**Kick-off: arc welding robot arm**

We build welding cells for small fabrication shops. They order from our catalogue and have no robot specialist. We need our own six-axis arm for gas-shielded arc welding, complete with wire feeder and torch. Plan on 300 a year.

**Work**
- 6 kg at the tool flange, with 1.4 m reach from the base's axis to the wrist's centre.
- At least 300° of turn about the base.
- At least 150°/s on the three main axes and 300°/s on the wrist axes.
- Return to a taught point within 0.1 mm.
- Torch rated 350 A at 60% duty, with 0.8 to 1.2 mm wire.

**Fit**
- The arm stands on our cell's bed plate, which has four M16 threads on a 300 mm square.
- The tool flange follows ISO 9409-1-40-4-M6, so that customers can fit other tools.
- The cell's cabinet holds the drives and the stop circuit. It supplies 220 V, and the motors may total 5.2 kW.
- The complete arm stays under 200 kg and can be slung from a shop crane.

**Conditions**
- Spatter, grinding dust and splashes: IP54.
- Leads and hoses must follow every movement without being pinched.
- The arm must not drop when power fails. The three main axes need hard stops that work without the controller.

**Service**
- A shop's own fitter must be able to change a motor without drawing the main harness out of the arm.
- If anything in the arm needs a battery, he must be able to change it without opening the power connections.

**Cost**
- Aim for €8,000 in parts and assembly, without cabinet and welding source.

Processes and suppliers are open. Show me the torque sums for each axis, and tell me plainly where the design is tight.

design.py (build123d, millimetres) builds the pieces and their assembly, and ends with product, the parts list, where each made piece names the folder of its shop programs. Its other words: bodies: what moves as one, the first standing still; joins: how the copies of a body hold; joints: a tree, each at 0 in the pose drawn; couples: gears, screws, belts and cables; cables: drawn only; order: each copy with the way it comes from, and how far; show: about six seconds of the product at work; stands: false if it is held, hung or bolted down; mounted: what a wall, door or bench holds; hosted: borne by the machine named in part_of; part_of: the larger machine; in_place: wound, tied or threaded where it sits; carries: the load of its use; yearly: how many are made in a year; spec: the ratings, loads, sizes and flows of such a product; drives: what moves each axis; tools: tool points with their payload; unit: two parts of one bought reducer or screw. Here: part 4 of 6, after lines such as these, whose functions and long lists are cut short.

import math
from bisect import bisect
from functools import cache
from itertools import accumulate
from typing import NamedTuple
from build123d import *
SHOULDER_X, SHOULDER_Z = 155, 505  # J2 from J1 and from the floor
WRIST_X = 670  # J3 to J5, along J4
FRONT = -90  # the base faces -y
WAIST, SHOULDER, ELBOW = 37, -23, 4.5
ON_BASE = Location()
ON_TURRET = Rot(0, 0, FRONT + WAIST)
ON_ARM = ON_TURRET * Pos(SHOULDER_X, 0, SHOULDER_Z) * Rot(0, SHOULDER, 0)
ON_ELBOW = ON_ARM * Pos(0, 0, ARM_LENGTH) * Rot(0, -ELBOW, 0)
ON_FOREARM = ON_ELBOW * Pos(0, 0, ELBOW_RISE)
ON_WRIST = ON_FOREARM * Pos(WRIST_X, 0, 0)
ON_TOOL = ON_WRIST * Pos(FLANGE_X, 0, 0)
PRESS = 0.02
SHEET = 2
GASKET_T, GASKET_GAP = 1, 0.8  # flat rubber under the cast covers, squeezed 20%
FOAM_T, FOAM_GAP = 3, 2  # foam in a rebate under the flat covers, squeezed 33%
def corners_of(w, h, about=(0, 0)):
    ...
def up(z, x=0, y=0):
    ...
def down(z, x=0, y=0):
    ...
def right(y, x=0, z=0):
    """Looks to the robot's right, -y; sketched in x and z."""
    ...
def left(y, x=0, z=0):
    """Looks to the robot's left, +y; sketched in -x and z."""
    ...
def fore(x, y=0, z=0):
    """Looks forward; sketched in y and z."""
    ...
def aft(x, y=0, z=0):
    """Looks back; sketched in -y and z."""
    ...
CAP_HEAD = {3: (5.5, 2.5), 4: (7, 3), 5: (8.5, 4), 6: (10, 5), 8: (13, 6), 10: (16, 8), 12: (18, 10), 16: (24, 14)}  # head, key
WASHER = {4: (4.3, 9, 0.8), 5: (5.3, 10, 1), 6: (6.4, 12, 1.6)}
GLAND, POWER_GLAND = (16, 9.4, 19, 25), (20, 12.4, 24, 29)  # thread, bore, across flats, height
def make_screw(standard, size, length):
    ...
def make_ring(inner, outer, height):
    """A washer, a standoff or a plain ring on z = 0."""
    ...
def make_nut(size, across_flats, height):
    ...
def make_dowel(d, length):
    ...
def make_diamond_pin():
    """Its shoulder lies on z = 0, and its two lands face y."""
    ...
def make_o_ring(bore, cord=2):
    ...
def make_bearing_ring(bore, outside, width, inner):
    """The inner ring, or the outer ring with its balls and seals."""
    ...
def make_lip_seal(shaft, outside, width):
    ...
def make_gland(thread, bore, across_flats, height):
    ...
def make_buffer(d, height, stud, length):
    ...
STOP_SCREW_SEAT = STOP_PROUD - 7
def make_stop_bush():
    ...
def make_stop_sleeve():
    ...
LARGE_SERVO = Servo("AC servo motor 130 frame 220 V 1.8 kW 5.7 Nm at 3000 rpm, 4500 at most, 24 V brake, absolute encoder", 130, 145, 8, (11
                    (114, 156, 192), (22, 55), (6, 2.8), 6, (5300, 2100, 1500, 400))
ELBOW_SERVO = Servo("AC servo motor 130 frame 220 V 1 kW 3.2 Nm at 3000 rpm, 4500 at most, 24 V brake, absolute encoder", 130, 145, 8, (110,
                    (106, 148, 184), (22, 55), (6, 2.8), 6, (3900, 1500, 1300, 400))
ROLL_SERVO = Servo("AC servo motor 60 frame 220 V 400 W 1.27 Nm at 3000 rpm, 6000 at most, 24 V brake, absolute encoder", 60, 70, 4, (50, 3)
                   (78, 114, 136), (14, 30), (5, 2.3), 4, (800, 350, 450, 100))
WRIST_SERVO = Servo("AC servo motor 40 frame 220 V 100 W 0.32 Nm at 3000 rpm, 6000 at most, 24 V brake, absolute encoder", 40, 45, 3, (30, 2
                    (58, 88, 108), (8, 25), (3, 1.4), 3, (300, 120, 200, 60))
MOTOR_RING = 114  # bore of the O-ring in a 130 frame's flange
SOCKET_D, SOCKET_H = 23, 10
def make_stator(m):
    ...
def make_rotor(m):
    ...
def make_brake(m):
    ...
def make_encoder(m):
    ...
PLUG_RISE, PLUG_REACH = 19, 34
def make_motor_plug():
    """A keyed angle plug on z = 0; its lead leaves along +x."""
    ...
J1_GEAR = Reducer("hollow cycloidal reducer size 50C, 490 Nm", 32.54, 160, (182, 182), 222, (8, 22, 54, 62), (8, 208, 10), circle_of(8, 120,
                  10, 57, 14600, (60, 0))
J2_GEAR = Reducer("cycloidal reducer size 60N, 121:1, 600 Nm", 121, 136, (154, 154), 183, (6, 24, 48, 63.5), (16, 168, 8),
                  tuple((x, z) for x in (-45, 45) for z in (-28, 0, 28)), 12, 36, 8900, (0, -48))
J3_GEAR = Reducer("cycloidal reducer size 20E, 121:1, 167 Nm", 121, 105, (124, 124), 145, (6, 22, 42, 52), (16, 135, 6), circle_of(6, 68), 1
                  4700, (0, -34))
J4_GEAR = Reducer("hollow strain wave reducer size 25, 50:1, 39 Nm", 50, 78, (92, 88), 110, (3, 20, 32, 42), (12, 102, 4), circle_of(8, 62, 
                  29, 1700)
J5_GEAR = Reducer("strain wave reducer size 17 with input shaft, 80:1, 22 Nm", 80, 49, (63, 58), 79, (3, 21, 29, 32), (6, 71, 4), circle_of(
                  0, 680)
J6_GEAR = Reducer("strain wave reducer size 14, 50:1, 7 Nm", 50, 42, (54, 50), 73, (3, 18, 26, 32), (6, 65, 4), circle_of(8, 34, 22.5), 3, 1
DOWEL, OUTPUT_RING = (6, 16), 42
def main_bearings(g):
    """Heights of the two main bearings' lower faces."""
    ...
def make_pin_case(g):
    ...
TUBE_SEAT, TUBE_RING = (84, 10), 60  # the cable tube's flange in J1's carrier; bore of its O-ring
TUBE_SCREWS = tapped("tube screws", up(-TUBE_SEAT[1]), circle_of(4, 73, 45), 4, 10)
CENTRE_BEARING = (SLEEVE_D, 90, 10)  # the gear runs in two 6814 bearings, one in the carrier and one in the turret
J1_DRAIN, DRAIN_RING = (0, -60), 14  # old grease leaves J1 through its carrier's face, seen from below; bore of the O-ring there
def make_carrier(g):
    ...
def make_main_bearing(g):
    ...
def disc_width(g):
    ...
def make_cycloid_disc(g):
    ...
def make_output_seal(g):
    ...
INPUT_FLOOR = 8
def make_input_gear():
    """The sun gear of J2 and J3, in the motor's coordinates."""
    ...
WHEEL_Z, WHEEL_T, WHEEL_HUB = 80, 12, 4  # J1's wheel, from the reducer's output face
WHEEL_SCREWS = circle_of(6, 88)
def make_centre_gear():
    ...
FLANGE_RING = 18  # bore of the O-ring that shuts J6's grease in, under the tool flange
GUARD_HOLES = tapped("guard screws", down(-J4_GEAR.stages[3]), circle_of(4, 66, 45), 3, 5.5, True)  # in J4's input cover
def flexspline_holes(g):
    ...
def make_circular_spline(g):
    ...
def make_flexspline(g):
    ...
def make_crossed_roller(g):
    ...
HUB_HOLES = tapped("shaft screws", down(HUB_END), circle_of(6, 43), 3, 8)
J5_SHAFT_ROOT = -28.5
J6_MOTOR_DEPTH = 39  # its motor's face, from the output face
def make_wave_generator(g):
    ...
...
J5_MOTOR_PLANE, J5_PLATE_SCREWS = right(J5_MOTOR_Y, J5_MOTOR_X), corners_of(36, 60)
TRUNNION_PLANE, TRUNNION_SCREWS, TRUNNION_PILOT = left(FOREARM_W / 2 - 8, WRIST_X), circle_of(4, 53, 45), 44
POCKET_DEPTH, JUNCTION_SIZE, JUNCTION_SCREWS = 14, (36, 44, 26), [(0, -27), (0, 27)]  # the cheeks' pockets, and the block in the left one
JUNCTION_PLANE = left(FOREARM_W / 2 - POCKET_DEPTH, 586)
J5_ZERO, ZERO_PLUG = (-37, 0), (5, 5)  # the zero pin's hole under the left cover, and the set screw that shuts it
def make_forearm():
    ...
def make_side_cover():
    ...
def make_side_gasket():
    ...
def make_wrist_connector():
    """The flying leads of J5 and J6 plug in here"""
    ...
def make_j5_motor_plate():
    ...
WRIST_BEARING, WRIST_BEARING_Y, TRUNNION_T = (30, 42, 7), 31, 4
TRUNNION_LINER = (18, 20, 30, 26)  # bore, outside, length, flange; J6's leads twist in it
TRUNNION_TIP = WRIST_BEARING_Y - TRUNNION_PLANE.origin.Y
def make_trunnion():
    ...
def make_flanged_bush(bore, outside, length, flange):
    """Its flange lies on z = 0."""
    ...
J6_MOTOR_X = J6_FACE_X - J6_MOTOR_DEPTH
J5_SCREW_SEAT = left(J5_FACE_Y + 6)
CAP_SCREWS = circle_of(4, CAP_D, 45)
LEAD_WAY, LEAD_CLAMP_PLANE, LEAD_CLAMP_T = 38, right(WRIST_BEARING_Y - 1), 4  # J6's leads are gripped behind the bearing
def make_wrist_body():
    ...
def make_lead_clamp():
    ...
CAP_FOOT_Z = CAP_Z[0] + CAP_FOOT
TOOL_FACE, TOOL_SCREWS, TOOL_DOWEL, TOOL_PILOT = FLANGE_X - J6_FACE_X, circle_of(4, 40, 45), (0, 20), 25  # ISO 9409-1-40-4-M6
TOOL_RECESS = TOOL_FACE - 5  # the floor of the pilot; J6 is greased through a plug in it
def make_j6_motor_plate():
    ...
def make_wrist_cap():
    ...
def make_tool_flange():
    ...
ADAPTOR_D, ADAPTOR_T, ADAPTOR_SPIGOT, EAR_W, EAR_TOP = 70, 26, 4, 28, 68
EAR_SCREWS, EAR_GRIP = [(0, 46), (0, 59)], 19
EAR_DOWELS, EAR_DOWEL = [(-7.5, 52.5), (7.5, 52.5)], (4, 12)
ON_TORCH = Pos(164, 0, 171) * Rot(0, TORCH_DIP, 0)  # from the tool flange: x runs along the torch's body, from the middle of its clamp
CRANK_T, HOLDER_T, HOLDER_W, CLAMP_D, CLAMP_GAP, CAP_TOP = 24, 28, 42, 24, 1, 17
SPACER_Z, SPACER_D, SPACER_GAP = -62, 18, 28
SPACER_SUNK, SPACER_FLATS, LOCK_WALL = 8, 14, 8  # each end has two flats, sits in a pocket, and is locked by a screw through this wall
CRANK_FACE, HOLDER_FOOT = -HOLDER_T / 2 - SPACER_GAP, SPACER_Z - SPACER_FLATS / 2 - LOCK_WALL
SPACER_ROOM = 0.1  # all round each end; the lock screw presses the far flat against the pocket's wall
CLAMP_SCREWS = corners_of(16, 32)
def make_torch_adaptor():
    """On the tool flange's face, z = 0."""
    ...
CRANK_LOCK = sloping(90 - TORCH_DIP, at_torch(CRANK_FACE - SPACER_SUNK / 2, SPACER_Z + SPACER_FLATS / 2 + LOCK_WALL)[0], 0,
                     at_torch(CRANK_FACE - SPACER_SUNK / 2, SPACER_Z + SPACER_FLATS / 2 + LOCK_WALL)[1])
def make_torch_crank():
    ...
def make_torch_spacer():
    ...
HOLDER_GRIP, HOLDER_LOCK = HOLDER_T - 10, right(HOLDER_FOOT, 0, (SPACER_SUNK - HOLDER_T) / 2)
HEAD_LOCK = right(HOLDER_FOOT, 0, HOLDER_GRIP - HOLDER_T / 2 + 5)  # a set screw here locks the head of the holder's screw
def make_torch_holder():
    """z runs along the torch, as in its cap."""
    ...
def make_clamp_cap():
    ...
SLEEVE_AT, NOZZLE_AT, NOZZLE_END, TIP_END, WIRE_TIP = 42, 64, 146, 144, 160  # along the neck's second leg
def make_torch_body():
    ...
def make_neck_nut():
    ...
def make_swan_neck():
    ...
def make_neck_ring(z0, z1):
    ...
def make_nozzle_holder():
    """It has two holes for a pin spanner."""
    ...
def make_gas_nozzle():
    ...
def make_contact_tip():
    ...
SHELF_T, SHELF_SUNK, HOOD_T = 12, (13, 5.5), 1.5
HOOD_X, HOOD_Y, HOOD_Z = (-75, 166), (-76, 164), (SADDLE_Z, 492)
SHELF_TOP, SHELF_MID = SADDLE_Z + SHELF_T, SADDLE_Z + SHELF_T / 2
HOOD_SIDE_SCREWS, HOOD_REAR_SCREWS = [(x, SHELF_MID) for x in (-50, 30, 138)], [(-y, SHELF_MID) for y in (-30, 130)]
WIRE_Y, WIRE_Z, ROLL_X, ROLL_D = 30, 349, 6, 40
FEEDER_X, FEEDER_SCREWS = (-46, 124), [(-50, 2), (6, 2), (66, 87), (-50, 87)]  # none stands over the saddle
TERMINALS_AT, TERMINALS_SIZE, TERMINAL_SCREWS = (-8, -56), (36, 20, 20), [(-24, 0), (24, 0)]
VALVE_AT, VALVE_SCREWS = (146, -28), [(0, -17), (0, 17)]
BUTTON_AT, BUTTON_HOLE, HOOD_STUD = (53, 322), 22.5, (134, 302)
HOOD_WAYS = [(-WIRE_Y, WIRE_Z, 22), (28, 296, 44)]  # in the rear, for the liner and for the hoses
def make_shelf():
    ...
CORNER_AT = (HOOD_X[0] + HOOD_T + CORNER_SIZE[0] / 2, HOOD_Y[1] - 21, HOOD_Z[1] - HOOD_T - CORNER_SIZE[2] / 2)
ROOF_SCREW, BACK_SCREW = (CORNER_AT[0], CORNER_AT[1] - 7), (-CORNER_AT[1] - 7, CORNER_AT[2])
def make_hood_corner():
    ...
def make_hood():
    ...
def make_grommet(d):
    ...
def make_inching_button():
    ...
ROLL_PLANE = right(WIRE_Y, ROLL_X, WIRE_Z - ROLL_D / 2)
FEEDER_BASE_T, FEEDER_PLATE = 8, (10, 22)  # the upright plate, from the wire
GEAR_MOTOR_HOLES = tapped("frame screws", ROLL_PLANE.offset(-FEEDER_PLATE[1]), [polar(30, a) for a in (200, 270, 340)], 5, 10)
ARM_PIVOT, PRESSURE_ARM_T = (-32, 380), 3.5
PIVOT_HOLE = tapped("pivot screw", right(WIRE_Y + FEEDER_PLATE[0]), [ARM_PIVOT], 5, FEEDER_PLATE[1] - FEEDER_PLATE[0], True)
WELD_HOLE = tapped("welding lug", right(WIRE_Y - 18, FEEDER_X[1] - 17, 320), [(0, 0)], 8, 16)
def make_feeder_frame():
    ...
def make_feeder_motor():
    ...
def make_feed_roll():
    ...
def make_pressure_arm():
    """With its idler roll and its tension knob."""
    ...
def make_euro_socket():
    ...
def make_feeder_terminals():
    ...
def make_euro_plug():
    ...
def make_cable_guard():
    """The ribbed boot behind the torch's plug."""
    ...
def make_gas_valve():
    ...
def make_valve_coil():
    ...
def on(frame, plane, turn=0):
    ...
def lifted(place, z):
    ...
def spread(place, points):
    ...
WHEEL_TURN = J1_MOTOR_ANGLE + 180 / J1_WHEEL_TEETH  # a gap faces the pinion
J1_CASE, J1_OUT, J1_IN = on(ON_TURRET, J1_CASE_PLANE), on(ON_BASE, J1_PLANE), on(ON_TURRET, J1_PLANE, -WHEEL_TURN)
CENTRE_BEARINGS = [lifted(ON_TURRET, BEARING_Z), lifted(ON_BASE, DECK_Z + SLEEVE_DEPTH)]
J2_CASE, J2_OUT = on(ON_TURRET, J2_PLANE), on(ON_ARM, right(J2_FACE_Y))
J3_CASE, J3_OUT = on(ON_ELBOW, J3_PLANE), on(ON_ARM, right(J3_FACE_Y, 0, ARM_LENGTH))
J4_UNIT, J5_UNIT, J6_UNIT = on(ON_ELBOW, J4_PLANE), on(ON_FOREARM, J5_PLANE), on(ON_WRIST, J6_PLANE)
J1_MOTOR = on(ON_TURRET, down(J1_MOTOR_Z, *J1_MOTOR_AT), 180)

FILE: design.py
J1_ROTOR = J1_MOTOR * Rot(0, 0, -J1_MOTOR_ANGLE)
J2_MOTOR, J3_MOTOR = on(ON_TURRET, right(J2_MOTOR_Y, SHOULDER_X, SHOULDER_Z)), on(ON_ELBOW, right(WEB_Y[1]))
J4_MOTOR, J5_PLATE, J6_MOTOR = on(ON_ELBOW, J4_MOTOR_PLANE), on(ON_FOREARM, J5_MOTOR_PLANE), on(ON_WRIST, fore(J6_MOTOR_X), -90)
J5_MOTOR = J5_PLATE * Rot(0, 0, -90)
J5_INPUT = lifted(J5_UNIT, J5_SHAFT_ROOT + WRIST_SERVO.shoulder) * Rot(180, 0, 0)
PANEL, BOX_COVER, SLEEVE_PLATE = on(ON_BASE, PANEL_PLANE), on(ON_TURRET, COVER_PLANE), on(ON_TURRET, SLEEVE_PLANE)
HATCH = on(ON_BASE, BATTERY_PLANE.offset(GASKET_GAP))
BOARD = lifted(HATCH, SHEET - STANDOFF_H) * Rot(0, 180, 0)
TRUNK_CLAMP, HARNESS_CLAMP = across_bundle(*COIL[0]), ON_TURRET * across_bundle(0, 0, HARNESS_CLAMP_Z, COIL[-1][3] - FRONT, 90)
DRAIN_ELBOW = on(ON_BASE, CARRIER_SEAT) * Pos(*J1_DRAIN) * Rot(0, 0, 90)
STUB = lifted(SLEEVE_PLATE, SHEET) * Rot(0, 0, STUB_TURN) * Rot(0, STUB_LEAN, 0)
SHOULDER_PLATE_TOP, ELBOW_PLATE_TOP = (on(ON_ARM, floor.offset(RECESS_PLATE_T)) for floor in (SHOULDER_FLOOR, ELBOW_FLOOR))
BRACKETS = [SHOULDER_PLATE_TOP * BRACKET_PLACES[0], ELBOW_PLATE_TOP * BRACKET_PLACES[1]]
BRACKET_CLIPS = [on(bracket, SLEEVE_RING) for bracket in BRACKETS]
DOG, POST = on(ON_TURRET, DOG_PLANE.offset(DOG_SIZE[2])) * Rot(180, 0, 0), ON_TURRET * Pos(POST_FACE, POST_MID, POST_Z)
BACK, CHIN, FITTING = on(ON_ELBOW, BACK_PLANE), on(ON_ELBOW, CHIN_PLANE), on(ON_ELBOW, FITTING_PLANE)
SHAFT, PIVOT = on(ON_FOREARM, aft(SHAFT_ROOT)), on(ON_FOREARM, TRUNNION_PLANE)
COVERS = [ON_FOREARM * Rot(turn, 0, 0) * Pos(0, -FOREARM_W / 2 - GASKET_GAP, 0) for turn in (0, 180)]
FLOOR, JUNCTION, WRIST_PLUGS = on(ON_BASE, down(RELIEF_H)), on(ON_FOREARM, JUNCTION_PLANE), spread(BACK, WRIST_SOCKETS)
KEY, BELL = on(BACK, fore(KEY_FLOOR, 0, KEY_Z)), on(J4_UNIT, GUARD_HOLES.plane)
STOPS = [on(ON_TURRET, FRONT_BUFFER), on(ON_ELBOW, ELBOW_BUFFER)]
STOP_BLOCK = on(ON_ARM, BLOCK_SEAT)
WARNINGS = [on(ON_TURRET, J2_WARNING), on(ON_ELBOW, J3_WARNING)]
TERMINALS, WELD_LUG = ON_ELBOW * Pos(*TERMINALS_AT, SHELF_TOP), on(ON_ELBOW, WELD_HOLE.plane)
ADAPTOR, TORCH = on(ON_TOOL, fore(0)), ON_TOOL * ON_TORCH
HOLDER, VALVE = on(TORCH, fore(0)), ON_ELBOW * Pos(*VALVE_AT, SHELF_TOP)
MULTIPLE_PLACES = spread(lifted(PANEL, PANEL_T), MULTIPLES)
PLUGS = [on(motor, socket, turn)
         for motor, m, turns in ((J1_MOTOR, LARGE_SERVO, (-90, -90)), (J2_MOTOR, LARGE_SERVO, (80, 20)), (J3_MOTOR, ELBOW_SERVO, (180, 180)))
         for socket, turn in zip(m.sockets, turns)]
GLANDS, POWER_GLANDS = ([*spread(on(ON_TURRET, up(STEP_TOP)), on_turret), on(ON_ELBOW, J3_MOTOR_PLANE) * Pos(*on_elbow)]
                        for on_turret, on_elbow in ((TURRET_GLANDS, ELBOW_GLAND), (TURRET_POWER_GLANDS, ELBOW_POWER_GLAND)))
FEEDER_PLUG, HOSE_ELBOW = on(ON_ELBOW, FEEDER_SOCKET, -30), on(ON_ELBOW, GAS_OUTLET, -25)
BREATHER, LEAD_CLIP = on(ON_ELBOW, ELBOW_VENT.plane), on(ON_ELBOW, TROUGH_PLANE) * Pos(LEAD_CLIP_X, 0)
THROUGH, J4_PLUGS = on(ON_ELBOW, THROUGH_PLANE), spread(BACK, J4_SOCKETS)
LEAD_LUG, LEAD_TURN = on(THROUGH, THROUGH_HOLE.plane), ON_ELBOW * Pos(*LEAD_TURN_AT) * Rot(-LEAD_TURN_DIP, 0, 0)
BUTTON = on(ON_ELBOW, right(HOOD_Y[0], *BUTTON_AT))
GROMMETS = spread(on(ON_ELBOW, aft(HOOD_X[0])), [(x, z) for x, z, _ in HOOD_WAYS])
EARTH, HOOD_EARTH, BOND = PANEL * Pos(*EARTH_STUD) * Rot(180, 0, 0), on(ON_ELBOW, left(HOOD_Y[0] + HOOD_T, *HOOD_STUD), 180), on(ON_ELBOW,
        up(SADDLE_Z, *BOND_AT), 180)
BASE_EARTH, ARM_EARTH = on(ON_BASE, CARRIER_SEAT) * Pos(*BASE_BOND), SHOULDER_PLATE_TOP * Pos(*ARM_BOND) * Rot(0, 0, 200)
EARTH_POINTS, EARTH_STACK = [EARTH, HOOD_EARTH, BOND, BASE_EARTH, ARM_EARTH], WASHER[5][2] + TAG_T
INSULATORS = [on(POST, aft(-POST_T, 0, LINER_Z)), on(POST, fore(0, 0, LINER_Z))]
COUPLING = lifted(INSULATORS[0], INSULATOR_T)


def case_screws(place, g):
    return spread(lifted(place, -g.stages[1]), g.case_points)


def motor_screws(place, m):
    return spread(lifted(place, -m.flange) * Rot(180, 0, 0), m.screws)


def belt_place(place, m, turn=0):
    return lifted(place, pulley_top(m) - (TEETH_W + BELT_W) / 2) * Rot(0, 0, turn)


def end_screw(place, m):
    return [lifted(place, pulley_top(m) + RIM_T)]


class Screws(NamedTuple):
    standard: str
    size: int
    length: int
    body: str
    places: list  # under each head


CAP, DOME, SET = "ISO4762", "ISO7380", "ISO4026"
INPUT_SEAT = LARGE_SERVO.shaft[1] + INPUT_FLOOR
# Cap screws are grade 12.9. Every screw goes in with thread locker, and every plug with thread sealant.
SCREWS = {
    "Anchor screw": Screws(CAP, 16, ANCHOR_SEAT.origin.Z, "base", spread(on(ON_BASE, ANCHOR_SEAT), corners_of(ANCHORS, ANCHORS))),
    "Stop screw": Screws(CAP, 16, 30, "base", [on(ON_BASE, STOP_SEAT)]),
    "Deck plug": Screws(SET, *GREASE_PLUG, "base", spread(on(ON_BASE, DECK_HOLES.plane.offset(-1)), DECK_HOLES.points)),
    "Floor screw": Screws(DOME, 4, 8, "base", spread(lifted(FLOOR, SHEET), FLOOR_SCREWS)),
    "Trunk clamp screw": Screws(DOME, 5, 10, "base", spread(on(TRUNK_CLAMP, TRUNK_CLAMP_HOLES.plane.offset(SHEET)), TRUNK_CLAMP_SCREWS)),
    "Base earth screw": Screws(DOME, 5, 10, "base", [lifted(BASE_EARTH, EARTH_STACK)]),
    "Drain plug": Screws(SET, *GREASE_PLUG, "base", [PANEL * Pos(*DRAIN_OUTLET, PANEL_T + BULKHEAD[2])]),
    "Battery screw": Screws(DOME, 4, 8, "base", spread(lifted(HATCH, SHEET), BATTERY_SCREWS)),
    "Panel screw": Screws(CAP, 5, 12, "base", spread(lifted(PANEL, PANEL_T), PANEL_SCREWS)),
    "Connector screw": Screws(CAP, 4, 8, "base", [at for place in MULTIPLE_PLACES for at in spread(lifted(place, 4), MULTIPLE_SCREWS)]),
    "Earth screw": Screws(DOME, 5, 12, "base", spread(lifted(PANEL, PANEL_T), [EARTH_STUD])),
    "Board screw": Screws(DOME, 3, 8, "base", spread(lifted(BOARD, BOARD_T), BOARD_SCREWS)),

    "J1 carrier screw": Screws(CAP, 10, 30, "base", spread(on(ON_BASE, CARRIER_SEAT), J1_GEAR.output_screws)),
    "Tube screw": Screws(CAP, 4, 12, "base", spread(lifted(J1_OUT, TUBE_FLANGE - TUBE_SEAT[1]), TUBE_SCREWS.points)),
    "Wheel screw": Screws(CAP, 5, 14, "J1 centre gear", spread(lifted(J1_IN, 5.5 - WHEEL_Z - WHEEL_T) * Rot(180, 0, 0), WHEEL_SCREWS)),
    "J1 case screw": Screws(CAP, 10, 50, "turret", case_screws(J1_CASE, J1_GEAR)),
    "J1 pinion screw": Screws(CAP, 6, 16, "J1 rotor", [lifted(J1_ROTOR, PINION_TOP + END_WASHER_T)]),
    "J1 motor screw": Screws(CAP, 8, 30, "turret", motor_screws(J1_MOTOR, LARGE_SERVO)),
    "Dog screw": Screws(CAP, 8, 30, "turret", spread(lifted(DOG, DOG_SIZE[2] + DOG_SEAT - DOG_TOP), DOG_SCREWS)),
    "J2 stop screw": Screws(CAP, 6, 50, "turret", [lifted(STOPS[0], STOP_SCREW_SEAT)]),
    "J2 case screw": Screws(CAP, 8, 40, "turret", case_screws(J2_CASE, J2_GEAR)),
    "J2 motor screw": Screws(CAP, 8, 30, "turret", motor_screws(J2_MOTOR, LARGE_SERVO)),
    "J2 input screw": Screws(CAP, 6, 20, "J2 rotor", [lifted(J2_MOTOR, INPUT_SEAT)]),
    "J2 warning screw": Screws(DOME, 4, 8, "turret", spread(lifted(WARNINGS[0], SHEET), WARNING_SCREWS)),
    "Turret plug": Screws(SET, *GREASE_PLUG, "turret", [on(ON_TURRET, J1_PLUG), on(ON_TURRET, J2_PLUG)]),
    "Sleeve plate screw": Screws(DOME, 5, 10, "turret", spread(lifted(SLEEVE_PLATE, SHEET), SLEEVE_PLATE_SCREWS)),
    "Box screw": Screws(DOME, 4, 8, "turret", spread(lifted(BOX_COVER, SHEET), BOX_SCREWS)),
    "Post screw": Screws(CAP, 6, 12, "turret", spread(on(ON_TURRET, up(POST_Z + POST_T)), POST_SCREWS)),
    "J2 output screw": Screws(CAP, 12, 35, "lower arm", spread(SHOULDER_PLATE_TOP, J2_GEAR.output_screws)),
    "J3 output screw": Screws(CAP, 10, 35, "lower arm", spread(ELBOW_PLATE_TOP, J3_GEAR.output_screws)),
    "Arm plug": Screws(SET, *GREASE_PLUG, "lower arm", [on(ON_ARM, SHOULDER_FLOOR), on(ON_ARM, ELBOW_FLOOR)]),
    "Sleeve clamp screw": Screws(DOME, 5, 16, "lower arm", [at for place in BRACKETS for at in spread(lifted(place, BRACKET_T), BRACKET_SCREWS)]),
    "Arm earth screw": Screws(DOME, 5, 12, "lower arm", [lifted(ARM_EARTH, EARTH_STACK)]),
    "Block screw": Screws(CAP, 6, 25, "lower arm", spread(lifted(STOP_BLOCK, BLOCK_SIZE[2]), BLOCK_SCREWS)),
    "J3 stop screw": Screws(CAP, 6, 50, "elbow", [lifted(STOPS[1], STOP_SCREW_SEAT)]),
    "Elbow plug": Screws(SET, *GREASE_PLUG, "elbow", [on(ON_ELBOW, J3_PLUG)]),
    "J3 case screw": Screws(CAP, 6, 35, "elbow", case_screws(J3_CASE, J3_GEAR)),
    "J3 motor screw": Screws(CAP, 8, 30, "elbow", motor_screws(J3_MOTOR, ELBOW_SERVO)),
    "J3 input screw": Screws(CAP, 6, 20, "J3 rotor", [lifted(J3_MOTOR, INPUT_SEAT)]),
    "J3 warning screw": Screws(DOME, 4, 8, "elbow", spread(lifted(WARNINGS[1], SHEET), WARNING_SCREWS)),
    "Shaft screw": Screws(CAP, 3, 12, "J4 input", spread(lifted(SHAFT, SHAFT_FLANGE), HUB_HOLES.points)),
    "Bell screw": Screws(CAP, 3, 8, "elbow", spread(lifted(BELL, BELL_FLANGE), GUARD_HOLES.points)),
    "J4 case screw": Screws(CAP, 4, 20, "elbow", case_screws(J4_UNIT, J4_GEAR)),
    "J4 motor screw": Screws(CAP, 4, 12, "elbow", motor_screws(J4_MOTOR, ROLL_SERVO)),
    "J4 plate screw": Screws(CAP, 5, 16, "elbow", spread(lifted(J4_MOTOR, J4_PLATE_T + WASHER[5][2]), J4_PLATE_SCREWS)),
    "J4 set screw": Screws(SET, 4, 5, "J4 input", [lifted(KEY, KEY_H + 5)]),
    "J4 pulley screw": Screws(CAP, 4, 10, "J4 rotor", end_screw(J4_MOTOR, ROLL_SERVO)),
    "J4 output screw": Screws(CAP, 5, 20, "forearm", spread(lifted(J4_UNIT, J4_FLANGE_T - 5), J4_GEAR.output_screws)),
    "Rear screw": Screws(CAP, 5, 30, "elbow", spread(lifted(BACK, REAR_GRIP + GASKET_GAP), REAR_SCREWS)),
    "Chin screw": Screws(DOME, 4, 8, "elbow", spread(lifted(CHIN, SHEET), CHIN_SCREWS)),
    "Fitting screw": Screws(CAP, 4, 12, "elbow", spread(lifted(FITTING, 4), FITTING_SCREWS)),
    "Feeder socket screw": Screws(DOME, 3, 8, "elbow", spread(on(ON_ELBOW, FEEDER_SOCKET.offset(FEEDER_FLANGE_T)), FEEDER_SOCKET_SCREWS)),
    "Feed-through screw": Screws(DOME, 4, 10, "elbow", spread(lifted(THROUGH, THROUGH_FLANGE_T), THROUGH_SCREWS)),
    "Lug screw": Screws(CAP, 8, 14, "elbow", [lifted(LEAD_LUG, WELD_LUG_T)]),
    "Lead clip screw": Screws(DOME, 5, 10, "elbow", [LEAD_CLIP * Pos(0, LEAD_CLIP_TAIL, LEAD_CLIP_T)]),
    "Collar screw": Screws(CAP, 6, 40, "forearm", spread(on(ON_FOREARM, fore(COLLAR_X[1])), COLLAR_SCREWS)),
    "J5 case screw": Screws(CAP, 4, 16, "forearm", spread(lifted(J5_UNIT, -J5_GEAR.stages[2]) * Rot(180, 0, 0), J5_GEAR.case_points)),
    "J5 output screw": Screws(CAP, 5, 16, "wrist", spread(on(ON_WRIST, J5_SCREW_SEAT), J5_GEAR.output_screws)),
    "Trunnion screw": Screws(CAP, 4, 12, "forearm", spread(lifted(PIVOT, TRUNNION_T), TRUNNION_SCREWS)),
    "J5 motor screw": Screws(CAP, 3, 10, "forearm", motor_screws(J5_MOTOR, WRIST_SERVO)),
    "J5 plate screw": Screws(CAP, 4, 12, "forearm", spread(lifted(J5_PLATE, J5_PLATE_T + WASHER[4][2]), J5_PLATE_SCREWS)),
    "J5 motor pulley screw": Screws(DOME, 3, 8, "J5 rotor", end_screw(J5_MOTOR, WRIST_SERVO)),
    "J5 input pulley screw": Screws(DOME, 3, 8, "J5 input", end_screw(J5_INPUT, WRIST_SERVO)),
    "Zero plug": Screws(SET, *ZERO_PLUG, "forearm", spread(on(ON_FOREARM, left(FOREARM_W / 2, WRIST_X)), [J5_ZERO])),
    "Junction screw": Screws(CAP, 3, 8, "forearm", spread(lifted(JUNCTION, 3), JUNCTION_SCREWS)),
    "Cover screw": Screws(CAP, 4, 12, "forearm", [at for cover in COVERS for at in spread(on(cover, right(-COVER_GRIP)), COVER_SCREWS)]),
    "J6 motor screw": Screws(CAP, 3, 10, "wrist", motor_screws(J6_MOTOR, WRIST_SERVO)),
    "J6 input screw": Screws(CAP, 3, 8, "J6 rotor", [lifted(J6_MOTOR, WRIST_SERVO.shaft[1] + 3)]),
    "J6 case screw": Screws(CAP, 4, 30, "wrist", case_screws(J6_UNIT, J6_GEAR)),
    "Cap screw": Screws(CAP, 3, 12, "wrist", spread(lifted(J6_UNIT, CAP_FOOT_Z), CAP_SCREWS)),
    "J6 output screw": Screws(CAP, 3, 12, "flange", spread(lifted(J6_UNIT, TOOL_FACE - 5), J6_GEAR.output_screws)),
    "Flange plug": Screws(SET, *GREASE_PLUG, "flange", [lifted(J6_UNIT, TOOL_RECESS)]),
    "Tool screw": Screws(CAP, 6, 25, "flange", spread(lifted(ADAPTOR, ADAPTOR_T - 10), TOOL_SCREWS)),
    "Crank screw": Screws(CAP, 5, 30, "flange", spread(on(ON_TOOL, aft(ADAPTOR_T - EAR_GRIP)), EAR_SCREWS)),
    "Lock screw": Screws(CAP, 4, 10, "flange",
                         [lifted(place, 10 - LOCK_WALL - SPACER_ROOM) for place in (on(ON_TOOL, CRANK_LOCK), on(HOLDER, HOLDER_LOCK))]),
    "Holder screw": Screws(CAP, 8, 70, "flange", [HOLDER * Pos(0, SPACER_Z, HOLDER_GRIP - HOLDER_T / 2)]),
    "Head set screw": Screws(SET, 4, 8, "flange", [on(HOLDER, HEAD_LOCK.offset(8 + HOLDER_FOOT - SPACER_Z + CAP_HEAD[8][0] / 2))]),
    "Clamp screw": Screws(CAP, 4, 30, "flange", spread(lifted(TORCH, CAP_TOP), CLAMP_SCREWS)),
    "Shelf screw": Screws(DOME, 6, 20, "elbow", spread(lifted(ON_ELBOW, SHELF_TOP - SHELF_SUNK[1] + WASHER[6][2]), SHELF_SCREWS)),
    "Feeder screw": Screws(CAP, 6, 20, "elbow", spread(lifted(ON_ELBOW, SHELF_TOP + FEEDER_BASE_T), FEEDER_SCREWS)),
    "Gear motor screw": Screws(CAP, 5, 20, "elbow", spread(on(ON_ELBOW, ROLL_PLANE.offset(-FEEDER_PLATE[0])), GEAR_MOTOR_HOLES.points)),
    "Pivot screw": Screws(CAP, 5, 12, "elbow", spread(on(ON_ELBOW, PIVOT_HOLE.plane.offset(PRESSURE_ARM_T)), [ARM_PIVOT])),
    "Valve screw": Screws(CAP, 4, 12, "elbow", spread(lifted(VALVE, 3), VALVE_SCREWS)),
    "Terminal screw": Screws(CAP, 4, 12, "elbow", spread(lifted(TERMINALS, 3), TERMINAL_SCREWS)),
    "Welding screw": Screws(CAP, 8, 16, "elbow", [lifted(WELD_LUG, WELD_LUG_T)]),
    "Bonding screw": Screws(DOME, 5, 10, "elbow", [lifted(BOND, EARTH_STACK)]),
    "Corner screw": Screws(DOME, 5, 10, "elbow", [on(ON_ELBOW, up(HOOD_Z[1], *ROOF_SCREW)), on(ON_ELBOW, aft(HOOD_X[0])) * Pos(*BACK_SCREW)]),
    "Hood screw": Screws(CAP, 5, 12, "elbow",
                         [*spread(on(ON_ELBOW, right(HOOD_Y[0])), HOOD_SIDE_SCREWS), *spread(on(ON_ELBOW, aft(HOOD_X[0])), HOOD_REAR_SCREWS)]),
    "Hood earth screw": Screws(DOME, 5, 10, "elbow", [on(ON_ELBOW, right(HOOD_Y[0], *HOOD_STUD))]),
}
# Each diamond pin is pressed in with its lands square to the line from its joint's axis; the output screws carry the torque
DIAMOND_PINS = [on(output, Plane(g.dowel, x_dir=g.dowel, z_dir=(0, 0, -1)))
                for output, g in ((J1_OUT, J1_GEAR), (J2_OUT, J2_GEAR), (J3_OUT, J3_GEAR))]
DOWELS = [J4_UNIT * Pos(*COLLAR_DOWEL, J4_FLANGE_T - 8), J6_UNIT * Pos(*TOOL_DOWEL, TOOL_FACE - 6.5)]


def screws(name):
    s = SCREWS[name]
    return [place * make_screw(s.standard, s.size, s.length) for place in s.places]


def copies(piece, places):
    return [place * piece for place in places]


def cycloid_discs(place, g):
    return copies(make_cycloid_disc(g), [lifted(place, main_bearings(g)[0] + 0.25 - k * disc_width(g)) for k in (1, 2)])


def case_ring(place, g):
    return lifted(place, -g.stages[2] - 4) * make_o_ring(g.pilot[1] - 3)


if __name__ == "__main__":
    assembly = Compound(children=[
        ON_BASE * make_base(),  # Base-1
        FLOOR * make_floor_plate(),  # Floor plate-1
        TRUNK_CLAMP * make_trunk_clamp(),  # Trunk clamp-1
        lifted(ON_BASE, DECK_Z) * make_cable_bush(),  # Cable bush-1
        lifted(PANEL, -FOAM_GAP) * make_foam_frame(PANEL_REBATE, PANEL_WINDOW),  # Panel gasket-1
        PANEL * make_connector_panel(),  # Connector panel-1
        MULTIPLE_PLACES[0] * make_multiple_socket(),  # Power socket-1
        MULTIPLE_PLACES[1] * make_multiple_socket(),  # Signal socket-1
        PANEL * Pos(*WELD_SOCKET, PANEL_T) * make_bulkhead(WELD_THREAD, 36, 20, 24, 13),  # Welding socket-1
        PANEL * Pos(*WELD_SOCKET, -6) * make_nut(WELD_THREAD, 36, 6),  # Welding socket nut-1
        PANEL * Pos(*GAS_INLET, PANEL_T) * make_bulkhead(*BULKHEAD, 6),  # Gas inlet-1
        PANEL * Pos(*GAS_INLET, -4) * make_nut(*BULKHEAD[:2], 4),  # Gas inlet nut-1
        PANEL * Pos(*DRAIN_OUTLET, PANEL_T) * make_drain_outlet(),  # Drain outlet-1
        PANEL * Pos(*DRAIN_OUTLET, -4) * make_nut(*BULKHEAD[:2], 4),  # Drain outlet nut-1
        DRAIN_ELBOW * make_drain_elbow(),  # Drain elbow-1
        J1_OUT * Pos(*J1_DRAIN, -0.75) * make_o_ring(DRAIN_RING),  # Drain ring-1
        on(ON_BASE, BATTERY_PLANE) * make_battery_gasket(),  # Battery gasket-1
        HATCH * make_battery_cover(),  # Battery cover-1
        *copies(make_ring(3, 4.2 + PRESS, STANDOFF_H), spread(lifted(BOARD, -STANDOFF_H), BOARD_SCREWS)),  # Standoff
        *copies(make_ring(*WASHER[5]), EARTH_POINTS),  # Earth washer
        *copies(make_earth_lug(), [lifted(place, WASHER[5][2]) for place in EARTH_POINTS]),  # Earth lug
        *copies(make_nut(5, 8, 4.7), [lifted(place, EARTH_STACK) for place in (EARTH, HOOD_EARTH)]),  # Earth nut
        HARNESS_CLAMP * make_harness_clamp(),  # Harness clamp-1
        BOARD * make_battery_board(),  # Battery board-1
        J1_CASE * make_pin_case(J1_GEAR),  # J1 case-1
        J1_OUT * make_carrier(J1_GEAR),  # J1 carrier-1
        *cycloid_discs(J1_OUT, J1_GEAR),  # J1 disc
        *[lifted(J1_CASE, z) * make_main_bearing(J1_GEAR) for z in main_bearings(J1_GEAR)],  # J1 main bearing
        lifted(J1_CASE, -J1_GEAR.stages[0] - 6) * make_output_seal(J1_GEAR),  # J1 output seal-1
        case_ring(J1_CASE, J1_GEAR),  # J1 case ring-1
        J1_IN * make_centre_gear(),  # J1 centre gear-1
        ON_TURRET * Pos(0, 0, DECK_Z + WHEEL_Z) * Rot(0, 0, WHEEL_TURN) * make_j1_wheel(),  # J1 wheel-1
        *copies(make_bearing_ring(*CENTRE_BEARING, True), CENTRE_BEARINGS),  # Centre bearing inner
        *copies(make_bearing_ring(*CENTRE_BEARING, False), CENTRE_BEARINGS),  # Centre bearing outer
        lifted(ON_BASE, DECK_Z + TUBE_SEAT[1] - TUBE_FLANGE) * make_cable_tube(),  # Cable tube-1
        lifted(J1_OUT, -TUBE_SEAT[1] - 0.75) * make_o_ring(TUBE_RING),  # Tube ring-1
        lifted(ON_TURRET, TUBE_SEAL_Z) * make_lip_seal(*TUBE_SEAL),  # Tube seal-1
        ON_TURRET * make_turret(),  # Turret-1
        *copies(make_stator(LARGE_SERVO), [J1_MOTOR, J2_MOTOR]),  # Main stator
        *copies(make_rotor(LARGE_SERVO), [J1_ROTOR, J2_MOTOR]),  # Main rotor
        *copies(make_brake(LARGE_SERVO), [J1_MOTOR, J2_MOTOR]),  # Main brake
        *copies(make_encoder(LARGE_SERVO), [J1_MOTOR, J2_MOTOR]),  # Main encoder
        *copies(make_o_ring(MOTOR_RING), [lifted(m, -0.75) for m in (J1_MOTOR, J2_MOTOR, J3_MOTOR)]),  # Motor ring
        *copies(make_motor_plug(), PLUGS),  # Motor plug
        J1_ROTOR * make_j1_pinion(),  # J1 pinion-1
        lifted(J1_ROTOR, PINION_TOP) * make_end_washer(),  # End washer-1
        DOG * make_stop_dog(),  # Stop dog-1
        *copies(make_buffer(*DOG_BUFFER, 4, 4), [on(DOG, plane) for plane in DOG_BUFFERS]),  # Dog buffer
        on(ON_TURRET, BACK_BUFFER) * make_buffer(*BACK_BUFFER_SIZE, 5, 6),  # Rear buffer-1
        *copies(make_stop_bush(), STOPS),  # Stop bush
        *copies(make_stop_sleeve(), STOPS),  # Stop sleeve
        *copies(make_warning_plate(), WARNINGS),  # Warning plate
        *copies(make_gland(*GLAND), GLANDS),  # Gland
        *copies(make_gland(*POWER_GLAND), POWER_GLANDS),  # Power gland
        BOX_COVER * make_box_cover(),  # Box cover-1
        SLEEVE_PLATE * make_sleeve_plate(),  # Sleeve plate-1
        STUB * make_sleeve_stub(),  # Sleeve stub-1
        lifted(STUB, STUB_LENGTH - CLIP_W - 1) * make_sleeve_clip(),  # Sleeve clip-1

        POST * make_wire_post(),  # Wire post-1
        *copies(make_liner_insulator(), INSULATORS),  # Liner insulator
        COUPLING * make_bulkhead(12, 16, 24, COUPLING_GRIP + 6, 3),  # Liner coupling-1
        lifted(COUPLING, -COUPLING_GRIP - 4) * make_nut(12, 16, 4),  # Coupling nut-1
        J2_CASE * make_pin_case(J2_GEAR),  # J2 case-1
        J2_OUT * make_carrier(J2_GEAR),  # J2 carrier-1
        *cycloid_discs(J2_OUT, J2_GEAR),  # J2 disc
        *[lifted(J2_CASE, z) * make_main_bearing(J2_GEAR) for z in main_bearings(J2_GEAR)],  # J2 main bearing
        lifted(J2_CASE, -J2_GEAR.stages[0] - 6) * make_output_seal(J2_GEAR),  # J2 output seal-1
        case_ring(J2_CASE, J2_GEAR),  # J2 case ring-1
        J2_MOTOR * make_input_gear(),  # J2 input gear-1
        *copies(make_o_ring(OUTPUT_RING), [lifted(J2_OUT, -0.75), lifted(J3_OUT, -0.75)]),  # Output ring
        ON_ARM * make_lower_arm(),  # Lower arm-1
        on(ON_ARM, SHOULDER_FLOOR) * make_recess_plate(J2_GEAR, SHOULDER_RECESS, *BRACKET_HOLES[0], ARM_BOND),  # Shoulder plate-1
        on(ON_ARM, ELBOW_FLOOR) * make_recess_plate(J3_GEAR, ELBOW_RECESS, *BRACKET_HOLES[1]),  # Elbow plate-1
        *copies(make_sleeve_bracket(), BRACKETS),  # Sleeve bracket
        *copies(make_bracket_clip(), BRACKET_CLIPS),  # Sleeve clamp
        STOP_BLOCK * make_stop_block(),  # Stop block-1
        J3_CASE * make_pin_case(J3_GEAR),  # J3 case-1
        J3_OUT * make_carrier(J3_GEAR),  # J3 carrier-1
        *cycloid_discs(J3_OUT, J3_GEAR),  # J3 disc
        *[lifted(J3_CASE, z) * make_main_bearing(J3_GEAR) for z in main_bearings(J3_GEAR)],  # J3 main bearing
        lifted(J3_CASE, -J3_GEAR.stages[0] - 6) * make_output_seal(J3_GEAR),  # J3 output seal-1
        case_ring(J3_CASE, J3_GEAR),  # J3 case ring-1
        J3_MOTOR * make_input_gear(),  # J3 input gear-1
        ON_ELBOW * make_elbow_housing(),  # Elbow housing-1
        J3_MOTOR * make_stator(ELBOW_SERVO),  # J3 stator-1
        J3_MOTOR * make_rotor(ELBOW_SERVO),  # J3 rotor-1
        J3_MOTOR * make_brake(ELBOW_SERVO),  # J3 brake-1
        J3_MOTOR * make_encoder(ELBOW_SERVO),  # J3 encoder-1
        CHIN * make_chin_cover(),  # Chin cover-1
        lifted(CHIN, -FOAM_GAP) * make_foam_frame(CHIN_REBATE, CHIN_WINDOW),  # Chin gasket-1
        ON_ELBOW * Pos(-GASKET_GAP, 0, 0) * make_rear_cover(),  # Rear cover-1
        BACK * make_rear_gasket(),  # Rear gasket-1
        WRIST_PLUGS[0] * make_wrist_socket(),  # Wrist socket-1
        WRIST_PLUGS[0] * make_wrist_plug(),  # Wrist plug-1
        WRIST_PLUGS[1] * make_wrist_socket(),  # Wrist signal socket-1
        WRIST_PLUGS[1] * make_wrist_plug(),  # Wrist signal plug-1
        J4_PLUGS[0] * make_wrist_socket(),  # J4 socket-1
        J4_PLUGS[0] * make_wrist_plug(),  # J4 plug-1
        J4_PLUGS[1] * make_wrist_socket(),  # J4 signal socket-1
        J4_PLUGS[1] * make_wrist_plug(),  # J4 signal plug-1
        FITTING * make_sleeve_fitting(),  # Sleeve fitting-1
        on(ON_ELBOW, FEEDER_SOCKET) * make_feeder_socket(),  # Feeder socket-1
        FEEDER_PLUG * make_feeder_plug(),  # Feeder plug-1
        HOSE_ELBOW * make_hose_elbow(),  # Hose elbow-1
        BREATHER * make_breather(),  # Breather-1
        THROUGH * make_feed_through(),  # Feed-through-1
        LEAD_LUG * make_welding_lug(),  # Lead lug-1
        LEAD_LUG * make_lug_boot(),  # Lug boot-1
        LEAD_CLIP * make_lead_clip(),  # Lead clip-1
        J4_UNIT * make_circular_spline(J4_GEAR),  # J4 circular spline-1
        J4_UNIT * make_crossed_roller(J4_GEAR),  # J4 crossed roller-1
        J4_UNIT * make_flexspline(J4_GEAR),  # J4 flexspline-1
        J4_UNIT * make_wave_generator(J4_GEAR),  # J4 wave generator-1
        SHAFT * make_j4_shaft(),  # J4 shaft-1
        BELL * make_guard_bell(),  # Guard bell-1
        BELL * make_shaft_guard(),  # Shaft guard-1
        lifted(SHAFT, JOURNAL) * make_bearing_ring(*SHAFT_BEARING, True),  # Shaft bearing inner-1
        lifted(SHAFT, JOURNAL) * make_bearing_ring(*SHAFT_BEARING, False),  # Shaft bearing outer-1
        KEY * make_j4_key(),  # J4 key-1
        BACK * make_j4_pulley(),  # J4 pulley-1
        J4_MOTOR * make_stator(ROLL_SERVO),  # J4 stator-1
        J4_MOTOR * make_rotor(ROLL_SERVO),  # J4 rotor-1
        J4_MOTOR * make_brake(ROLL_SERVO),  # J4 brake-1
        J4_MOTOR * make_encoder(ROLL_SERVO),  # J4 encoder-1
        J4_MOTOR * make_j4_motor_plate(),  # J4 motor plate-1
        *copies(make_ring(*WASHER[5]), spread(lifted(J4_MOTOR, J4_PLATE_T), J4_PLATE_SCREWS)),  # J4 washer
        J4_MOTOR * make_small_pulley(ROLL_SERVO),  # J4 motor pulley-1
        lifted(J4_MOTOR, pulley_top(ROLL_SERVO)) * make_pulley_flange(ROLL_SERVO),  # J4 pulley flange-1
        belt_place(BACK, ROLL_SERVO, 180) * make_belt(LARGE_TEETH, J4_MOTOR_Y),  # J4 belt-1
        J4_UNIT * make_j4_flange(),  # J4 flange-1
        J4_UNIT * make_guard_tube(),  # Guard tube-1
        ON_FOREARM * make_forearm(),  # Forearm-1
        *copies(make_side_cover(), COVERS),  # Side cover
        *copies(make_side_gasket(), [on(cover, right(GASKET_GAP)) for cover in COVERS]),  # Side gasket
        JUNCTION * make_wrist_connector(),  # Wrist connector-1
        *copies(make_stator(WRIST_SERVO), [J5_MOTOR, J6_MOTOR]),  # Wrist stator
        *copies(make_rotor(WRIST_SERVO), [J5_MOTOR, J6_UNIT * Pos(0, 0, -J6_MOTOR_DEPTH)]),  # Wrist rotor
        *copies(make_brake(WRIST_SERVO), [J5_MOTOR, J6_MOTOR]),  # Wrist brake
        *copies(make_encoder(WRIST_SERVO), [J5_MOTOR, J6_MOTOR]),  # Wrist encoder
        J5_PLATE * make_j5_motor_plate(),  # J5 motor plate-1
        *copies(make_ring(*WASHER[4]), spread(lifted(J5_PLATE, J5_PLATE_T), J5_PLATE_SCREWS)),  # J5 washer
        *copies(make_small_pulley(WRIST_SERVO), [J5_MOTOR, J5_INPUT]),  # J5 pulley
        *copies(make_pulley_flange(WRIST_SERVO), [lifted(place, pulley_top(WRIST_SERVO)) for place in (J5_MOTOR, J5_INPUT)]),  # J5 pulley flange
        belt_place(J5_PLATE, WRIST_SERVO) * make_belt(SMALL_TEETH, WRIST_X - J5_MOTOR_X),  # J5 belt-1
        J5_UNIT * make_circular_spline(J5_GEAR),  # J5 circular spline-1
        J5_UNIT * make_crossed_roller(J5_GEAR),  # J5 crossed roller-1
        J5_UNIT * make_flexspline(J5_GEAR),  # J5 flexspline-1
        J5_UNIT * make_wave_generator(J5_GEAR),  # J5 wave generator-1
        PIVOT * make_trunnion(),  # Trunnion-1
        lifted(PIVOT, TRUNNION_T) * make_flanged_bush(*TRUNNION_LINER),  # Trunnion bush-1
        lifted(PIVOT, TRUNNION_TIP) * make_bearing_ring(*WRIST_BEARING, True),  # Wrist bearing inner-1
        lifted(PIVOT, TRUNNION_TIP) * make_bearing_ring(*WRIST_BEARING, False),  # Wrist bearing outer-1
        ON_WRIST * make_wrist_body(),  # Wrist body-1
        on(ON_WRIST, LEAD_CLAMP_PLANE) * make_lead_clamp(),  # Lead clamp-1
        J6_UNIT * make_j6_motor_plate(),  # J6 motor plate-1
        J6_UNIT * make_circular_spline(J6_GEAR),  # J6 circular spline-1
        J6_UNIT * make_crossed_roller(J6_GEAR),  # J6 crossed roller-1
        J6_UNIT * make_flexspline(J6_GEAR),  # J6 flexspline-1
        J6_UNIT * make_wave_generator(J6_GEAR),  # J6 wave generator-1
        J6_UNIT * make_wrist_cap(),  # Wrist cap-1
        lifted(J6_UNIT, -0.75) * make_o_ring(FLANGE_RING),  # Flange ring-1
        J6_UNIT * make_tool_flange(),  # Tool flange-1
        *copies(make_diamond_pin(), DIAMOND_PINS),  # Diamond pin
        *copies(make_dowel(*DOWEL), DOWELS),  # Dowel
        ADAPTOR * make_torch_adaptor(),  # Torch adaptor-1
        *copies(make_dowel(*EAR_DOWEL), spread(lifted(ADAPTOR, ADAPTOR_T - EAR_DOWEL[1] / 2), EAR_DOWELS)),  # Crank dowel
        ON_TOOL * make_torch_crank(),  # Torch crank-1
        HOLDER * Pos(0, SPACER_Z, CRANK_FACE - SPACER_SUNK) * make_torch_spacer(),  # Torch spacer-1
        HOLDER * make_torch_holder(),  # Torch holder-1
        HOLDER * make_clamp_cap(),  # Clamp cap-1
        TORCH * make_torch_body(),  # Torch body-1
        TORCH * make_neck_nut(),  # Neck nut-1
        TORCH * make_swan_neck(),  # Swan neck-1
        TORCH * make_neck_ring(SLEEVE_AT, SLEEVE_AT + 10),  # Nozzle insulator-1
        TORCH * make_nozzle_holder(),  # Nozzle holder-1
        TORCH * make_gas_nozzle(),  # Gas nozzle-1
        TORCH * make_contact_tip(),  # Contact tip-1
        ON_ELBOW * make_shelf(),  # Shelf-1
        *copies(make_ring(*WASHER[6]), spread(lifted(ON_ELBOW, SHELF_TOP - SHELF_SUNK[1]), SHELF_SCREWS)),  # Shelf washer
        ON_ELBOW * make_hood(),  # Hood-1
        GROMMETS[0] * make_grommet(HOOD_WAYS[0][2]),  # Liner grommet-1
        GROMMETS[1] * make_grommet(HOOD_WAYS[1][2]),  # Hose grommet-1
        BUTTON * make_inching_button(),  # Inching button-1
        lifted(BUTTON, -HOOD_T - 4) * make_nut(22, 27, 4),  # Button nut-1
        ON_ELBOW * Pos(*CORNER_AT) * make_hood_corner(),  # Hood corner-1
        TERMINALS * make_feeder_terminals(),  # Feeder terminals-1
        WELD_LUG * make_welding_lug(),  # Welding lug-1
        ON_ELBOW * make_feeder_frame(),  # Feeder frame-1
        ON_ELBOW * make_feeder_motor(),  # Feeder motor-1
        on(ON_ELBOW, ROLL_PLANE) * make_feed_roll(),  # Feed roll-1
        ON_ELBOW * make_pressure_arm(),  # Pressure arm-1
        ON_ELBOW * make_euro_socket(),  # Euro socket-1
        ON_ELBOW * make_euro_plug(),  # Euro plug-1
        ON_ELBOW * make_cable_guard(),  # Cable guard-1
        VALVE * make_gas_valve(),  # Gas valve-1
        VALVE * make_valve_coil(),  # Valve coil-1
        *screws("Anchor screw"),  # Anchor screw
        *screws("Stop screw"),  # Stop screw
        *screws("Deck plug"),  # Deck plug
        *screws("Floor screw"),  # Floor screw
        *screws("Trunk clamp screw"),  # Trunk clamp screw
        *screws("Base earth screw"),  # Base earth screw
        *screws("Drain plug"),  # Drain plug
        *screws("Battery screw"),  # Battery screw
        *screws("Panel screw"),  # Panel screw
        *screws("Connector screw"),  # Connector screw
        *screws("Earth screw"),  # Earth screw
        *screws("Board screw"),  # Board screw
        *screws("J1 carrier screw"),  # J1 carrier screw
        *screws("Tube screw"),  # Tube screw
        *screws("Wheel screw"),  # Wheel screw
        *screws("J1 case screw"),  # J1 case screw
        *screws("J1 pinion screw"),  # J1 pinion screw
        *screws("J1 motor screw"),  # J1 motor screw
        *screws("Dog screw"),  # Dog screw
        *screws("J2 stop screw"),  # J2 stop screw
        *screws("J2 case screw"),  # J2 case screw
        *screws("J2 motor screw"),  # J2 motor screw
        *screws("J2 input screw"),  # J2 input screw
        *screws("J2 warning screw"),  # J2 warning screw
        *screws("Turret plug"),  # Turret plug
        *screws("Sleeve plate screw"),  # Sleeve plate screw
        *screws("Box screw"),  # Box screw
        *screws("Post screw"),  # Post screw
        *screws("J2 output screw"),  # J2 output screw
        *screws("J3 output screw"),  # J3 output screw
        *screws("Arm plug"),  # Arm plug
        *screws("Sleeve clamp screw"),  # Sleeve clamp screw
        *screws("Arm earth screw"),  # Arm earth screw
        *screws("Block screw"),  # Block screw
        *screws("J3 stop screw"),  # J3 stop screw
        *screws("Elbow plug"),  # Elbow plug
        *screws("J3 case screw"),  # J3 case screw
        *screws("J3 motor screw"),  # J3 motor screw
        *screws("J3 input screw"),  # J3 input screw
        *screws("J3 warning screw"),  # J3 warning screw
        *screws("Shaft screw"),  # Shaft screw
        *screws("Bell screw"),  # Bell screw
        *screws("J4 case screw"),  # J4 case screw
        *screws("J4 motor screw"),  # J4 motor screw
        *screws("J4 plate screw"),  # J4 plate screw
        *screws("J4 set screw"),  # J4 set screw
        *screws("J4 pulley screw"),  # J4 pulley screw
        *screws("J4 output screw"),  # J4 output screw
        *screws("Rear screw"),  # Rear screw
        *screws("Chin screw"),  # Chin screw
        *screws("Fitting screw"),  # Fitting screw
        *screws("Feeder socket screw"),  # Feeder socket screw
        *screws("Feed-through screw"),  # Feed-through screw
        *screws("Lug screw"),  # Lug screw
        *screws("Lead clip screw"),  # Lead clip screw
        *screws("Collar screw"),  # Collar screw
        *screws("J5 case screw"),  # J5 case screw
        *screws("J5 output screw"),  # J5 output screw
        *screws("Trunnion screw"),  # Trunnion screw
        *screws("J5 motor screw"),  # J5 motor screw
        *screws("J5 plate screw"),  # J5 plate screw
        *screws("J5 motor pulley screw"),  # J5 motor pulley screw
        *screws("J5 input pulley screw"),  # J5 input pulley screw
        *screws("Zero plug"),  # Zero plug
        *screws("Junction screw"),  # Junction screw
        *screws("Cover screw"),  # Cover screw
        *screws("J6 motor screw"),  # J6 motor screw
        *screws("J6 input screw"),  # J6 input screw
        *screws("J6 case screw"),  # J6 case screw
        *screws("Cap screw"),  # Cap screw
        *screws("J6 output screw"),  # J6 output screw
        *screws("Flange plug"),  # Flange plug
        *screws("Tool screw"),  # Tool screw
        *screws("Crank screw"),  # Crank screw
        *screws("Lock screw"),  # Lock screw
        *screws("Holder screw"),  # Holder screw
        *screws("Head set screw"),  # Head set screw
        *screws("Clamp screw"),  # Clamp screw
        *screws("Shelf screw"),  # Shelf screw
        *screws("Feeder screw"),  # Feeder screw
        *screws("Gear motor screw"),  # Gear motor screw
        *screws("Pivot screw"),  # Pivot screw
        *screws("Valve screw"),  # Valve screw
        *screws("Terminal screw"),  # Terminal screw
        *screws("Welding screw"),  # Welding screw
        *screws("Bonding screw"),  # Bonding screw
        *screws("Corner screw"),  # Corner screw
        *screws("Hood screw"),  # Hood screw
        *screws("Hood earth screw"),  # Hood earth screw
    ])


# ================================================================ the product
CREAM, BLACK, STEEL, DARK, RED = "#efe9da paint", "#1b1d21 paint", "steel", "blackened steel", "#b81c3c plastic"
ANODISED, MOTOR_BLACK, URETHANE = "#34363b anodised aluminium", "#17181c paint", "#5c3420 rubber"


def made(name, material, finish):
    return {name: {"folder": name.lower().replace(" ", "_"), "material": material, "finish": finish}}


def thread(male, d, pitch, start, end):
    return {"male": male, "d": d, "pitch": pitch, "from": list(start), "to": list(end)}


def threads_of(*sets):
    return [thread(False, h.d, h.pitch, h.plane.from_local_coords((x, y, 0)), h.plane.from_local_coords((x, y, -h.depth))) for h in sets
            for x, y in h.points]


def stud(d, pitch, length):
    return [thread(True, d, pitch, (0, 0, 0), (0, 0, -length))]


def nut(d, pitch, height):
    return [thread(False, d, pitch, (0, 0, height), (0, 0, 0))]


def plug_thread(male):
    return thread(male, WRIST_PLUG_THREAD, 1, (0, 0, 4), (0, 0, 4 + WRIST_PLUG_GRIP))


def along_wire(male, d, pitch, x, length):
    return thread(male, d, pitch, (x, WIRE_Y, WIRE_Z), (x + length, WIRE_Y, WIRE_Z))


def bought(name, sold_as, material, finish, grams, threads=()):
    return {name: {"bought": sold_as, "material": material, "finish": finish, "grams": round(grams, 1),
                   **({"threads": list(threads)} if threads else {})}}


def servo_pieces(label, m):
    socket = lambda plane: [thread(True, SOCKET_D, 1, plane.origin, plane.offset(SOCKET_H).origin)] * (m.frame > 100)
    return {**bought(f"{label} stator", m.name, "aluminium", MOTOR_BLACK, m.grams[0]),
            **bought(f"{label} rotor", m.name, "steel", STEEL, m.grams[1], threads_of(m.end_hole)),
            **bought(f"{label} brake", m.name, "steel", MOTOR_BLACK, m.grams[2], socket(m.sockets[0])),
            **bought(f"{label} encoder", m.name, "aluminium", MOTOR_BLACK, m.grams[3], socket(m.sockets[1]))}


def cycloid_pieces(axis, g, *more_holes):
    return {**bought(f"{axis} case", g.name, "steel", DARK, 0.3 * g.grams),
            **bought(f"{axis} carrier", g.name, "steel", STEEL, 0.54 * g.grams, threads_of(g.output_holes, *more_holes)),
            **bought(f"{axis} disc", g.name, "steel", STEEL, 0.05 * g.grams),
            **bought(f"{axis} main bearing", g.name, "steel", STEEL, 0.03 * g.grams),
            **bought(f"{axis} output seal", g.name, "rubber NBR", "black rubber", 25),
            f"{axis} case ring": {"bought": f"ORING {g.pilot[1] - 3}x2", "material": "rubber NBR"}}


def strain_wave_pieces(axis, g, *input_holes):
    return {**bought(f"{axis} circular spline", g.name, "steel", DARK, 0.49 * g.grams, threads_of(GUARD_HOLES) * (g is J4_GEAR)),
            **bought(f"{axis} crossed roller", g.name, "steel", STEEL, 0.025 * g.grams),
            **bought(f"{axis} flexspline", g.name, "steel", STEEL, 0.3 * g.grams, threads_of(flexspline_holes(g))),
            **bought(f"{axis} wave generator", g.name, "steel", STEEL, 0.18 * g.grams, threads_of(*input_holes))}


def bearing_pieces(label, number, sizes, grams):
    sold_as = f"ball bearing {number}-2RS {'x'.join(map(str, sizes))}"
    return {**bought(f"{label} bearing inner", sold_as, "steel", STEEL, 0.35 * grams),
            **bought(f"{label} bearing outer", sold_as, "steel", STEEL, 0.65 * grams)}


def names(piece, count=None):
    return [f"{piece}-{k + 1}" for k in range(count or len(SCREWS[piece].places))]


def ones(*pieces):
    return [f"{piece}-1" for piece in pieces]


def point(place, *at):
    return [round(v, 3) for v in (place * Pos(*(at or (0, 0, 0)))).position]


def way(place, *direction):
    return [round(v, 6) for v in ((place * Pos(*(direction or (0, 0, 1)))).position - place.position).normalized()]


def servo(label, copy=1):
    return [f"{label} {part}-{copy}" for part in ("stator", "brake", "encoder")]


def pin_case(axis):
    return [*ones(f"{axis} case", f"{axis} output seal"), *names(f"{axis} main bearing", 2)]


def carrier(axis):
    return [f"{axis} carrier-1", *names(f"{axis} disc", 2)]


def spline(axis):
    return ones(f"{axis} circular spline", f"{axis} crossed roller")


def hinge(name, parent, child, place, travel=None, pose=0, axis=(0, 0, 1)):
    return {"name": name, "type": "hinge", "on": parent, "moves": child, "at": point(place), "axis": way(place, *axis),
            **({"range": [end - pose for end in travel]} if travel else {})}


def put(what, place=None, travel=0, direction=(0, 0, 1)):
    """A step of the order: it comes along the place's z, or the direction given there."""
    return {"put": what if isinstance(what, list) else [what], **({"from": way(place, *direction), "travel": travel} if place else {})}


def fasten(*kinds):
    """A step for each way that screws of these kinds go in."""
    steps = []
    for kind in kinds:
        by_way = {}
        for name, place in zip(names(kind), SCREWS[kind].places):
            by_way.setdefault(tuple(way(place)), []).append(name)
        steps += [{"put": group, "from": list(direction), "travel": SCREWS[kind].length + 2} for direction, group in by_way.items()]
    return steps


def fasten_sideways(kind, axis, sunk=0):
    """Screws that are brought in towards the axis before they are driven."""
    s, steps = SCREWS[kind], []
    for name, place in zip(names(kind), s.places):
        x, y, _ = (axis.inverse() * place).position
        steps.append({"put": [name], "path": [[v * (s.length + sunk + 0.5) for v in way(place)], [v * 90 for v in way(axis, x, y, 0)]]})
    return steps


def hook_on(clip, place):
    """The clip comes in beside its bracket's finger, and is drawn back over the nibs."""
    moves = (-2, 0, 0.2), (0, 0, 12.5), (6, 0, 0), (0, 0, -90)
    return {"put": [clip], "path": [[v * math.hypot(*move) for v in way(place, *move)] for move in moves]}


def earth_point(copy, screw):
    return [*(put(f"Earth {piece}-{copy}", EARTH_POINTS[copy - 1], 15) for piece in ("washer", "lug")), *fasten(screw)]


def aside(name, steps, place, travel, direction=(0, 0, 1)):
    return [{"group": name, "steps": steps}, put(f"@{name}", place, travel, direction)]


BELOW = (0, 0, -1)
FRAMES = {"base": ON_BASE, "turret": ON_TURRET, "lower arm": ON_ARM, "elbow": ON_ELBOW, "forearm": ON_FOREARM, "wrist": ON_WRIST, "flange": ON_TOOL}


def via(body, *points, frame=None):
    """Points of a cable on a body: (x, y, z), or with a direction (x, y, z, dx, dy, dz)."""
    place = frame or FRAMES[body]
    return [(body, Vector(point(place, *p[:3])), Vector(way(place, *p[3:])) if p[3:] else None) for p in points]


def cable(d, finish, *runs):
    stops = [stop for run in runs for stop in run]
    heading = lambda k: ((stops[k][1] - stops[k - 1][1]).normalized() + (stops[k + 1][1] - stops[k][1]).normalized()).normalized()
    return {"d": d, "finish": finish,
            "through": [[body, list(at), [round(v, 4) for v in direction or heading(k)]] for k, (body, at, direction) in enumerate(stops)]}


def trunk(k, finish, socket, depth, *runs):
    """From the panel to the clamp on the floor plate, round the coil, and up the J1 tube to the clamp in the turret."""
    (d, x, y), (lead_in, *onward) = TRUNKS[k], runs
    stations = [across_bundle(*at) * Rot(0, 0, WAIST * (n + 1) / (len(COIL) + 1)) for n, at in enumerate(COIL[1:])]
    return cable(d, finish, via("base", (*socket, -depth, 0, 0, -1), frame=PANEL), lead_in,
                 via("base", (x, y, -TRUNK_CLAMP_T / 2, 0, 0, 1), (x, y, TRUNK_CLAMP_T / 2, 0, 0, 1), frame=TRUNK_CLAMP),
                 *(via("base", (x, y, 0, 0, 0, 1), frame=place) for place in (*stations, lifted(stations[-1], 30))),
                 via("turret", (x, y, 0, 0, 0, 1), (x, y, HARNESS_CLAMP_T, 0, 0, 1), frame=HARNESS_CLAMP), *onward)


def from_trunk(k):
    """A branch leaves the trunk's jacket, at the clamp in the turret."""
    return via("turret", (*TRUNKS[k][1:], HARNESS_CLAMP_T, 0, 0, 1), frame=HARNESS_CLAMP)


def into_sleeve(x, y):
    return via("turret", (x, y, 6, 0, 0, 1), (x, y, STUB_LENGTH, 0, 0, 1), frame=STUB)


def through_clamp(k, heading):
    return via("lower arm", (0, 0, 0, 0, 0, heading), frame=BRACKET_CLIPS[k])


def through_gland(body, place, gland):
    return via(body, (0, 0, -11, 0, 0, 1), (0, 0, gland[3] + 1, 0, 0, 1), frame=place)


def into_plug(body, k):
    return via(body, (PLUG_REACH, 0, PLUG_RISE, -1, 0, 0), frame=PLUGS[k])


def into_socket(body, motor, plane):
    return via(body, (0, 0, 0.5, 0, 0, -1), frame=on(motor, plane))

def into_fitting(y, z, dy, dz):
    """From its place and slant in the sleeve's end."""
    return via("elbow", (-FITTING_REACH, y, FITTING_RISE + z, 1, dy, dz), frame=FITTING)


def through_fitting(inlet, outlet):
    x, y, dx, dy = outlet
    return [*into_fitting(*inlet), *via("elbow", (x, y, -FITTING_DEPTH, dx, dy, -1), frame=FITTING)]
